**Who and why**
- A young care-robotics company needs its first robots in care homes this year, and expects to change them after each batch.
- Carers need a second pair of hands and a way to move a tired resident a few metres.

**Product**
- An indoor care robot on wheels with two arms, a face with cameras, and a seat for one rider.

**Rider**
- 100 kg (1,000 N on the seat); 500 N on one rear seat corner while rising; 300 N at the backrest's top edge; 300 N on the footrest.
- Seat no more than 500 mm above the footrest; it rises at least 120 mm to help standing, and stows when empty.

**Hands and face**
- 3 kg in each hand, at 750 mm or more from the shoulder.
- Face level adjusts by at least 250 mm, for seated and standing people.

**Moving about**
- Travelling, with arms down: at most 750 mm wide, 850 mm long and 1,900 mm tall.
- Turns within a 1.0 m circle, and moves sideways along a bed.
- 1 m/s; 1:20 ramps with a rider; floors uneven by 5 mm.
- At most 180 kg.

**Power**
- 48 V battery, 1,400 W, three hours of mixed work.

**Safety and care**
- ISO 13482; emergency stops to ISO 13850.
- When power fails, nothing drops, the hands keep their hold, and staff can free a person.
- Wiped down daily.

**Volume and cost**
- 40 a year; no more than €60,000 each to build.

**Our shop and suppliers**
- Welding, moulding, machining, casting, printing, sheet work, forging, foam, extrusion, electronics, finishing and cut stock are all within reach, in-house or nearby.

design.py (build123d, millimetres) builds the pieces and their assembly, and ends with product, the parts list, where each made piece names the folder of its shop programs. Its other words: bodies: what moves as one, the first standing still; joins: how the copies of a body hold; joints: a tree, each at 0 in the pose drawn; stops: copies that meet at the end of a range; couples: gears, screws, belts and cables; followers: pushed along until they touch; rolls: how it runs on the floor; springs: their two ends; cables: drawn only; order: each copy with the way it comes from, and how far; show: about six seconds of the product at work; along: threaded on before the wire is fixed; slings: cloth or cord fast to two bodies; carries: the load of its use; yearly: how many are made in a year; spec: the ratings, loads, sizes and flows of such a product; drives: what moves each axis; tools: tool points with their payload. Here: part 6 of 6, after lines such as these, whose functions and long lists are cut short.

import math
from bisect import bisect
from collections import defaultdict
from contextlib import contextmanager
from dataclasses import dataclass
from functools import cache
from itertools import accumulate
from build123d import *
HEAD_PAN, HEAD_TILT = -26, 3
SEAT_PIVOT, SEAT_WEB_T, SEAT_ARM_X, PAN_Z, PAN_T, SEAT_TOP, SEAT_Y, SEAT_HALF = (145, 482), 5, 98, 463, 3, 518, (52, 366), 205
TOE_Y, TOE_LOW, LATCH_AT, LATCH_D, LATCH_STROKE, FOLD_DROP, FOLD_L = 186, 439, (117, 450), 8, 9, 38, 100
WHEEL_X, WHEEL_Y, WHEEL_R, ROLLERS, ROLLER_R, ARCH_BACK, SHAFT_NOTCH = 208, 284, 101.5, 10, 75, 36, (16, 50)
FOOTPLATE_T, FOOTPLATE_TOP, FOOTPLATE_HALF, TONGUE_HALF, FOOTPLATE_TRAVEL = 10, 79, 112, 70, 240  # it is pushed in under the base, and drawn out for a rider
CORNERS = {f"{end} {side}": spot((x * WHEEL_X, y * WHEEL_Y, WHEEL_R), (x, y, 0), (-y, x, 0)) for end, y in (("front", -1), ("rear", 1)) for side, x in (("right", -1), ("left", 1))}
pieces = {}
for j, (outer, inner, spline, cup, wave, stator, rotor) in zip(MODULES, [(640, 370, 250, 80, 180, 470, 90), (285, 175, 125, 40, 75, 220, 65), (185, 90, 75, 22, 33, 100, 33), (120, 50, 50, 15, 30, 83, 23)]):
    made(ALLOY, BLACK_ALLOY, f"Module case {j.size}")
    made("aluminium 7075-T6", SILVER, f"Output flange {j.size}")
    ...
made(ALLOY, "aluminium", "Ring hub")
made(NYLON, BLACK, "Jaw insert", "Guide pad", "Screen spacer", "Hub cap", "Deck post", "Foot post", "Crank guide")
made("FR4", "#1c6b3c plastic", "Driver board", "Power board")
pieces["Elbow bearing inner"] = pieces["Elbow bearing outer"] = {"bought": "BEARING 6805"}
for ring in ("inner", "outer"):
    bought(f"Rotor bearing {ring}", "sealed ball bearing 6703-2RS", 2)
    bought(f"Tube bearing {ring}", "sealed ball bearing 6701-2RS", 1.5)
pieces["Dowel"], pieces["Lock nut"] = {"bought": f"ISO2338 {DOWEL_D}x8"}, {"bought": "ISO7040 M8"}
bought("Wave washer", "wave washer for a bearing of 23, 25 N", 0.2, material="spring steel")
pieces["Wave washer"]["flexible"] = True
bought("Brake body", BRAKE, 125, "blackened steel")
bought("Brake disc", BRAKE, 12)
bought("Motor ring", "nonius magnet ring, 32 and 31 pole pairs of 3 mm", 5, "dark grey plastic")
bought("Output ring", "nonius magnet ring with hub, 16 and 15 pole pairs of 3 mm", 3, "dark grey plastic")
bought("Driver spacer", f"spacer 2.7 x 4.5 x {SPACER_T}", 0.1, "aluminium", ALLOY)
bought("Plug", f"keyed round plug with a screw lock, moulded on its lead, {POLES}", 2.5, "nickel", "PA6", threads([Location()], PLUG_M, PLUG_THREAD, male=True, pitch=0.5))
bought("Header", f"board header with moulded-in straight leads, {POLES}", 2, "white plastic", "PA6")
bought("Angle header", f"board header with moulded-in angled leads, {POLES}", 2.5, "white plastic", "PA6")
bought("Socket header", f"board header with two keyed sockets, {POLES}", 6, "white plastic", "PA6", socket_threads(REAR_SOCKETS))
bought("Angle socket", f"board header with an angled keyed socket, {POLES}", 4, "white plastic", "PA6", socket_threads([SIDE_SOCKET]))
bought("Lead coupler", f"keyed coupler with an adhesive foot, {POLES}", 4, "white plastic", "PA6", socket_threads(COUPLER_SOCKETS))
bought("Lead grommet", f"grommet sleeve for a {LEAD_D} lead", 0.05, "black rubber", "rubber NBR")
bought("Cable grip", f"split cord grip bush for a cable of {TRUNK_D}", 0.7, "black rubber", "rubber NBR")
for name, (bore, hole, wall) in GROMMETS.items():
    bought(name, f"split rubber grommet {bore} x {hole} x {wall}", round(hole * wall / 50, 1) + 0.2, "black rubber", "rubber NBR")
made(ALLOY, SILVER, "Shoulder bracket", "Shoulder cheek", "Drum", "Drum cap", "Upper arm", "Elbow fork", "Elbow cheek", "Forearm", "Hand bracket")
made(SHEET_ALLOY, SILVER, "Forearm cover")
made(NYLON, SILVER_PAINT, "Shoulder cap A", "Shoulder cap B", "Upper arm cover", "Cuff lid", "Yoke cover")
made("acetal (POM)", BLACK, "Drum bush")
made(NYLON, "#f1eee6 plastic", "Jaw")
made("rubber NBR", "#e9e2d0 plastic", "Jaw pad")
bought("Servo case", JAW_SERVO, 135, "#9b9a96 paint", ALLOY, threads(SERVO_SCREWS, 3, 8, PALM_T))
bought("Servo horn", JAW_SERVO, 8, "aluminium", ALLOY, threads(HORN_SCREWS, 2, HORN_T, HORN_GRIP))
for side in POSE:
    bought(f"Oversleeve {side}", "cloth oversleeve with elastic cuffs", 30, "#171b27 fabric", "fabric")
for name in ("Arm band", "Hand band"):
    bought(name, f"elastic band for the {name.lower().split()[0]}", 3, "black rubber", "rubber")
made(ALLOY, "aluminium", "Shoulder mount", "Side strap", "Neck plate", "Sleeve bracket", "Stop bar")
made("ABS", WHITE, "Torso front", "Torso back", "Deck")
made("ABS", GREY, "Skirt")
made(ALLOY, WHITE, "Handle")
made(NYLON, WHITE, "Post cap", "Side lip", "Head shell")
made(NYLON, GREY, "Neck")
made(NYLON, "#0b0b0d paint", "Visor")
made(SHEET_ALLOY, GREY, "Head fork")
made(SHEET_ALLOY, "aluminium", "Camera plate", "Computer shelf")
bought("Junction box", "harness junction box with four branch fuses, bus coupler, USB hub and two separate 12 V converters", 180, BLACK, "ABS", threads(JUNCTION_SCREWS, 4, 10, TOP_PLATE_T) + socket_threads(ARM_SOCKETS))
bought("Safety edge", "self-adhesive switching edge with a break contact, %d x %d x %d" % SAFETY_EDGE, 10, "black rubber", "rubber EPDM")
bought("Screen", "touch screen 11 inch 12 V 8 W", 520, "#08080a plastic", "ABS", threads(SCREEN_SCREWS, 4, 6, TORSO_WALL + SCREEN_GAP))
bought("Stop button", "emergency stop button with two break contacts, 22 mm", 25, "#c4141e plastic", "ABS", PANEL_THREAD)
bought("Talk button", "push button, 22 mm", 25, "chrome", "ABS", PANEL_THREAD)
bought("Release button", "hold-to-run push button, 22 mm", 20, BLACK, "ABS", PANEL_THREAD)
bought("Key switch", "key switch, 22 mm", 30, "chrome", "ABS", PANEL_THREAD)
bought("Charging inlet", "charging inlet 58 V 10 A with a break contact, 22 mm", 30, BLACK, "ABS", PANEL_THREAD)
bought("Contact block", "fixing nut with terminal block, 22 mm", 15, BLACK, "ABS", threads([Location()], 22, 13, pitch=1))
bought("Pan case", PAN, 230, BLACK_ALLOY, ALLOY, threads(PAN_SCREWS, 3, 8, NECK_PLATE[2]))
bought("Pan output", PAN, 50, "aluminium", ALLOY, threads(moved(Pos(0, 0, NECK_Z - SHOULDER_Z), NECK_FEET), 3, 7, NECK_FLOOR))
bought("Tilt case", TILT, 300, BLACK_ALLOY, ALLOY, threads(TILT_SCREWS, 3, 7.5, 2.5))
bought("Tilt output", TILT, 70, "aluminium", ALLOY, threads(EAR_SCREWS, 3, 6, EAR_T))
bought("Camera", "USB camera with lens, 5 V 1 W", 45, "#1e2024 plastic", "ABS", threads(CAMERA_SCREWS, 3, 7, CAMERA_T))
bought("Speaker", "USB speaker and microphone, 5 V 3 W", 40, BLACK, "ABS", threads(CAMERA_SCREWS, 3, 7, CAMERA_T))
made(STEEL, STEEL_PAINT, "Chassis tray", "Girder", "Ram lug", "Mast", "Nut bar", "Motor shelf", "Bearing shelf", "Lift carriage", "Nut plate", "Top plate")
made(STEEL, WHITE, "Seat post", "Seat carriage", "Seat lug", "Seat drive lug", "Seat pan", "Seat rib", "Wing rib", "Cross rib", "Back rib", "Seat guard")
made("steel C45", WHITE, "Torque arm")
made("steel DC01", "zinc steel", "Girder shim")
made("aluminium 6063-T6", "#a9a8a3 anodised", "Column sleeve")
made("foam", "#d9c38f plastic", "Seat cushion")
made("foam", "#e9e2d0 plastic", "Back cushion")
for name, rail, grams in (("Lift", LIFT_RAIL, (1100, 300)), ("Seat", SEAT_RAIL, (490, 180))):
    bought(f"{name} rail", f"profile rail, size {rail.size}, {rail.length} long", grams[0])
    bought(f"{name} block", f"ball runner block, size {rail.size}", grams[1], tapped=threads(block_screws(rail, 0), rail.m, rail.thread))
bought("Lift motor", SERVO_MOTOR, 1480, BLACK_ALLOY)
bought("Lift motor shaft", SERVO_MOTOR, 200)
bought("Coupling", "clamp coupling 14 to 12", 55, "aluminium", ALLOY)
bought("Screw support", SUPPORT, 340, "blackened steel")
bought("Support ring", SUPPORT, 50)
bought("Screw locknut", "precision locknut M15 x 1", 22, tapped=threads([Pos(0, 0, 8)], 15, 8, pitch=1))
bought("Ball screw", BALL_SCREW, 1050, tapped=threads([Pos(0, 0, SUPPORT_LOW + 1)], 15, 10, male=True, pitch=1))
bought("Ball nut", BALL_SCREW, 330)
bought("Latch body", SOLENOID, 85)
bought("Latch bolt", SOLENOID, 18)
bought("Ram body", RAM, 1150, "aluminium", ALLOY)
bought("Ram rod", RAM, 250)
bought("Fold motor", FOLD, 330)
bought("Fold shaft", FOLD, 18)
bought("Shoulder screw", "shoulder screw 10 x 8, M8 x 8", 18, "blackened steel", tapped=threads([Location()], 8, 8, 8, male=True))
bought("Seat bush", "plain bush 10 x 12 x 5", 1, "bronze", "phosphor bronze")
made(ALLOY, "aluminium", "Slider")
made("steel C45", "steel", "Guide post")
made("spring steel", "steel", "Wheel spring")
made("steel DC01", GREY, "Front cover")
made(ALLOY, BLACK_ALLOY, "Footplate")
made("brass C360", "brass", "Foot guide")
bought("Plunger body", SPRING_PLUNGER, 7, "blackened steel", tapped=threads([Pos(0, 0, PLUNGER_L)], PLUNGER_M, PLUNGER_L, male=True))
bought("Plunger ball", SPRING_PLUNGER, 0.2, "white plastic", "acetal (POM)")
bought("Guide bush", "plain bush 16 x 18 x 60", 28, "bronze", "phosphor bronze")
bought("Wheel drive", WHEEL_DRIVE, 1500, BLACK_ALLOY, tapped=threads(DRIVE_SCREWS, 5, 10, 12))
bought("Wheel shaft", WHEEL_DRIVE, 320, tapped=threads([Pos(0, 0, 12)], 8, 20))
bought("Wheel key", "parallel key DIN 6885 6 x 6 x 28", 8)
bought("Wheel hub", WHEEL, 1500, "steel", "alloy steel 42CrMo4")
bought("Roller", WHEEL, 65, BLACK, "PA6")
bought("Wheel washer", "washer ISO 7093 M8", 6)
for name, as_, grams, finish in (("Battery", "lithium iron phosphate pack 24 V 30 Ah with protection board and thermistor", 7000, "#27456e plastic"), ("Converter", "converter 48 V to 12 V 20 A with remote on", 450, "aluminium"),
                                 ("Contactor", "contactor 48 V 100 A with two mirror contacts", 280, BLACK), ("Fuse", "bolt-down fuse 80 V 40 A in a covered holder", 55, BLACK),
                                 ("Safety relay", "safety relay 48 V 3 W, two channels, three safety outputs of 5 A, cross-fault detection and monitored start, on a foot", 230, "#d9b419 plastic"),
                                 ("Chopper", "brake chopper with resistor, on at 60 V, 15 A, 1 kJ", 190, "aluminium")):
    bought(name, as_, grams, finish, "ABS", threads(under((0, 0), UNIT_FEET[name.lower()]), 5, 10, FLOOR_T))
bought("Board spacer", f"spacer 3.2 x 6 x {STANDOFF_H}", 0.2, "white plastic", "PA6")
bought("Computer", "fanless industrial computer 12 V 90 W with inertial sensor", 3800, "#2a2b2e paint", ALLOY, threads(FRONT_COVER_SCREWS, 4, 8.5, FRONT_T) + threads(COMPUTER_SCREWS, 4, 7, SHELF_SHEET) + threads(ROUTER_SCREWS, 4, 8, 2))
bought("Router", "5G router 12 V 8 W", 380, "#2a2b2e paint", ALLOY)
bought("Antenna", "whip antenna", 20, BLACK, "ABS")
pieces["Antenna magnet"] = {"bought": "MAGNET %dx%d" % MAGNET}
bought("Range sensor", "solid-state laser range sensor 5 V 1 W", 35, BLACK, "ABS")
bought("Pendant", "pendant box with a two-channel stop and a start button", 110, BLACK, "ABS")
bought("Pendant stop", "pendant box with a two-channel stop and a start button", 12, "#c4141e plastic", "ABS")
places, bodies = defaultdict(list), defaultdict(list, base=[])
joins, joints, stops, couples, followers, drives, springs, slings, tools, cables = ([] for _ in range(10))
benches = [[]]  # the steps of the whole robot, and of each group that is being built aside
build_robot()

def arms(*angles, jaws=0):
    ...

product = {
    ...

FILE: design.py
    "pieces": pieces,
    "bodies": dict(bodies),
    "joins": joins,
    "joints": joints,
    "stops": stops,
    "couples": couples,
    "followers": followers,
    "drives": drives,
    "tools": tools,
    "springs": springs,
    "slings": slings,
    # The 7 mm leads are single cores of 10 mm2. Every other cable has all the cores that its load needs, out and back; in the arms they lie loose in a braid, so that they twist.
    # Battery rail: two 24 V 30 Ah packs in series, 48 V (58.4 V full), with a 40 A fuse in their link and another on the way to the power board.
    #   The inlet charges them with 6 A through a 10 A fuse and a diode, so that its pins are dead; its break contact lies in the stop circuit, so that nothing moves while the charger is plugged in.
    # Drive rail: 48 V, 30 A, through two contactors in series, which nothing bridges. The second closes a third of a second after the first, when RUN has charged the rail through a diode and a 10 ohm inrush thermistor.
    #   The chopper holds the rail under 60 V when the drives brake.
    # RUN: 48 V, 2.5 A, from the battery through a 5 A fuse and the safety relay's third output. It alone feeds the 19 brakes (6 W each) and the torque-off input of every drive, by a core of each drive's cable,
    #   so a stop takes the torque off and shuts the brakes, whatever the computer does and however long rolling wheels keep the drive rail up.
    # Stop circuit: a 5 A fuse and the key switch feed the safety relay (6 mm cable). Its two channels run through the pendant's stop and the chest's, one through the inlet and the torso's safety edge (2 mm), the other through the computer's watchdog contact.
    #   Two of its outputs hold one contactor each (4 mm cables). It drops all three at a stop or a cross fault; only the pendant's start button sets it again, through both contactors' mirror contacts.
    #   With the drives off, the other mirror contacts feed the two release buttons at the back of the yoke: each opens one arm's brakes while it is held.
    #   Each wheel's brake has a lever and each jaw a declutch button, and one hexagon key winds the seat and the torso.
    # Each branch of the drive rail has a blade fuse on the power board:
    #   7.5 A for each wheel motor and for the lift motor, 5 A for the seat's actuator (5 mm cables, 1 mm2; drivers and encoders built in). The fold motor and its latch (1.3 A, 3 mm cable, 0.5 mm2) follow the actuator.
    #   15 A for the chopper (5 mm cable, 2.5 mm2), and 25 A for the 8 mm trunk (2.5 mm2 on three pins a pole, with RUN, CHEST, the bus, the stop's channels and the release), which climbs the mast, hangs in a loop, and ends in the chest's junction box.
    #   There, each arm has a 10 A fuse, the head 3 A and the jaws' 12 V converter 1 A: 24 A in all. An arm lifting its payload at full speed takes 7 A; the computer shares out the current, so that the wheels and the arms do not peak together.
    #   Each arm is a chain of 5 and 4 mm cables (1 and 0.75 mm2) through the joints' tubes. Each is moulded into one module's header and ends in a screw-locked plug, in the next header's socket, a coupler or the junction box; the wrist's board ends the bus.
    #   Each driver board feeds its motor (4 mm lead; 6 A rated and 14 A peak in the shoulder) and brake (1.2 mm), and reads both nonius rings and the torque gauge (0.8 mm). The pan and tilt actuators (1 A each) hang on the junction box by a 3 and a 5 mm cable.
    # 12 V rail: from the converter (7.5 A fuse, turned on by the key), 20 A, to the computer, which feeds the router (four antenna leads) and the two range sensors (3 mm), and reaches the drives by the 4 mm bus cable to the power board.
    # 12 V for the jaws: from the drive rail, 3 A, through the arms' headers to the jaw servos (3 mm), whose worms keep their grip at a stop.
    # CHEST: 48 V from the key switch through a 2 A fuse, live during a stop and a charge. The junction box's other converter makes 12 V, 5 A of it for the screen and the talk button.
    #   Its hub feeds the cameras and the speaker with 5 V, by three 3 mm leads through the pan actuator and round the tilt actuator; their pictures and sound, and the screen's, go down the second 8 mm cable to the computer.
    "cables": cables,
    "order": benches[0],
    "carries": [{"on": ["Seat cushion-1"], "newtons": 1000}],
    # Running ahead, each wheel turns and the roller on the floor turns with it.
    "rolls": {"along": [0, -1, 0], "wheels": [[f"{corner} wheel", *(f"Roller-{ROLLERS * k + i + 1}" for i in range(ROLLERS))] for k, corner in enumerate(CORNERS)]},  # it also runs sideways and turns on the spot
    "show": [
        {"move": {**arms(-15, -10, -10, 10, -85, 0, 0, jaws=28), "roll": 300, "head pan": -HEAD_PAN, "head tilt": 25}, "seconds": 1.5},
        {"move": {**arms(-25, 5, -25, 5, -45, 0, 10, jaws=28), "torso lift": -250, "seat lift": 100}, "seconds": 1.3},
        {"move": {**arms(-25, 5, -25, 5, -45, 0, 10, jaws=-10), "seat latch": -LATCH_STROKE}, "seconds": 0.8},
        {"move": {**arms(-45, -35, -30, 30, -60, 80, -30, jaws=-10), "torso lift": 0, "head pan": 60, "head tilt": -10, "seat fold": 90}, "seconds": 1.5},
        {"move": {"seat latch": 0}, "seconds": 0.2},
        {"move": {"seat latch": -LATCH_STROKE}, "seconds": 0.2},
        {"move": {**arms(-10, -10, -10, 10, -75, 0, 30, jaws=15), "head pan": 0, "head tilt": 0, "seat fold": 0, "roll": 0}, "seconds": 1.3},
        {"move": {"seat latch": 0, "footplate": FOOTPLATE_TRAVEL}, "seconds": 0.6}],
    "spec": {"grams": 140000, "volts": 48, "watts": 1400,
             "loads": [{"on": "Seat pan-1", "newtons": 500, "way": [0, 0, -1], "at": [147, 105, PAN_Z + PAN_T]}]},  # a rider pushes up on a rear corner with half his weight
}
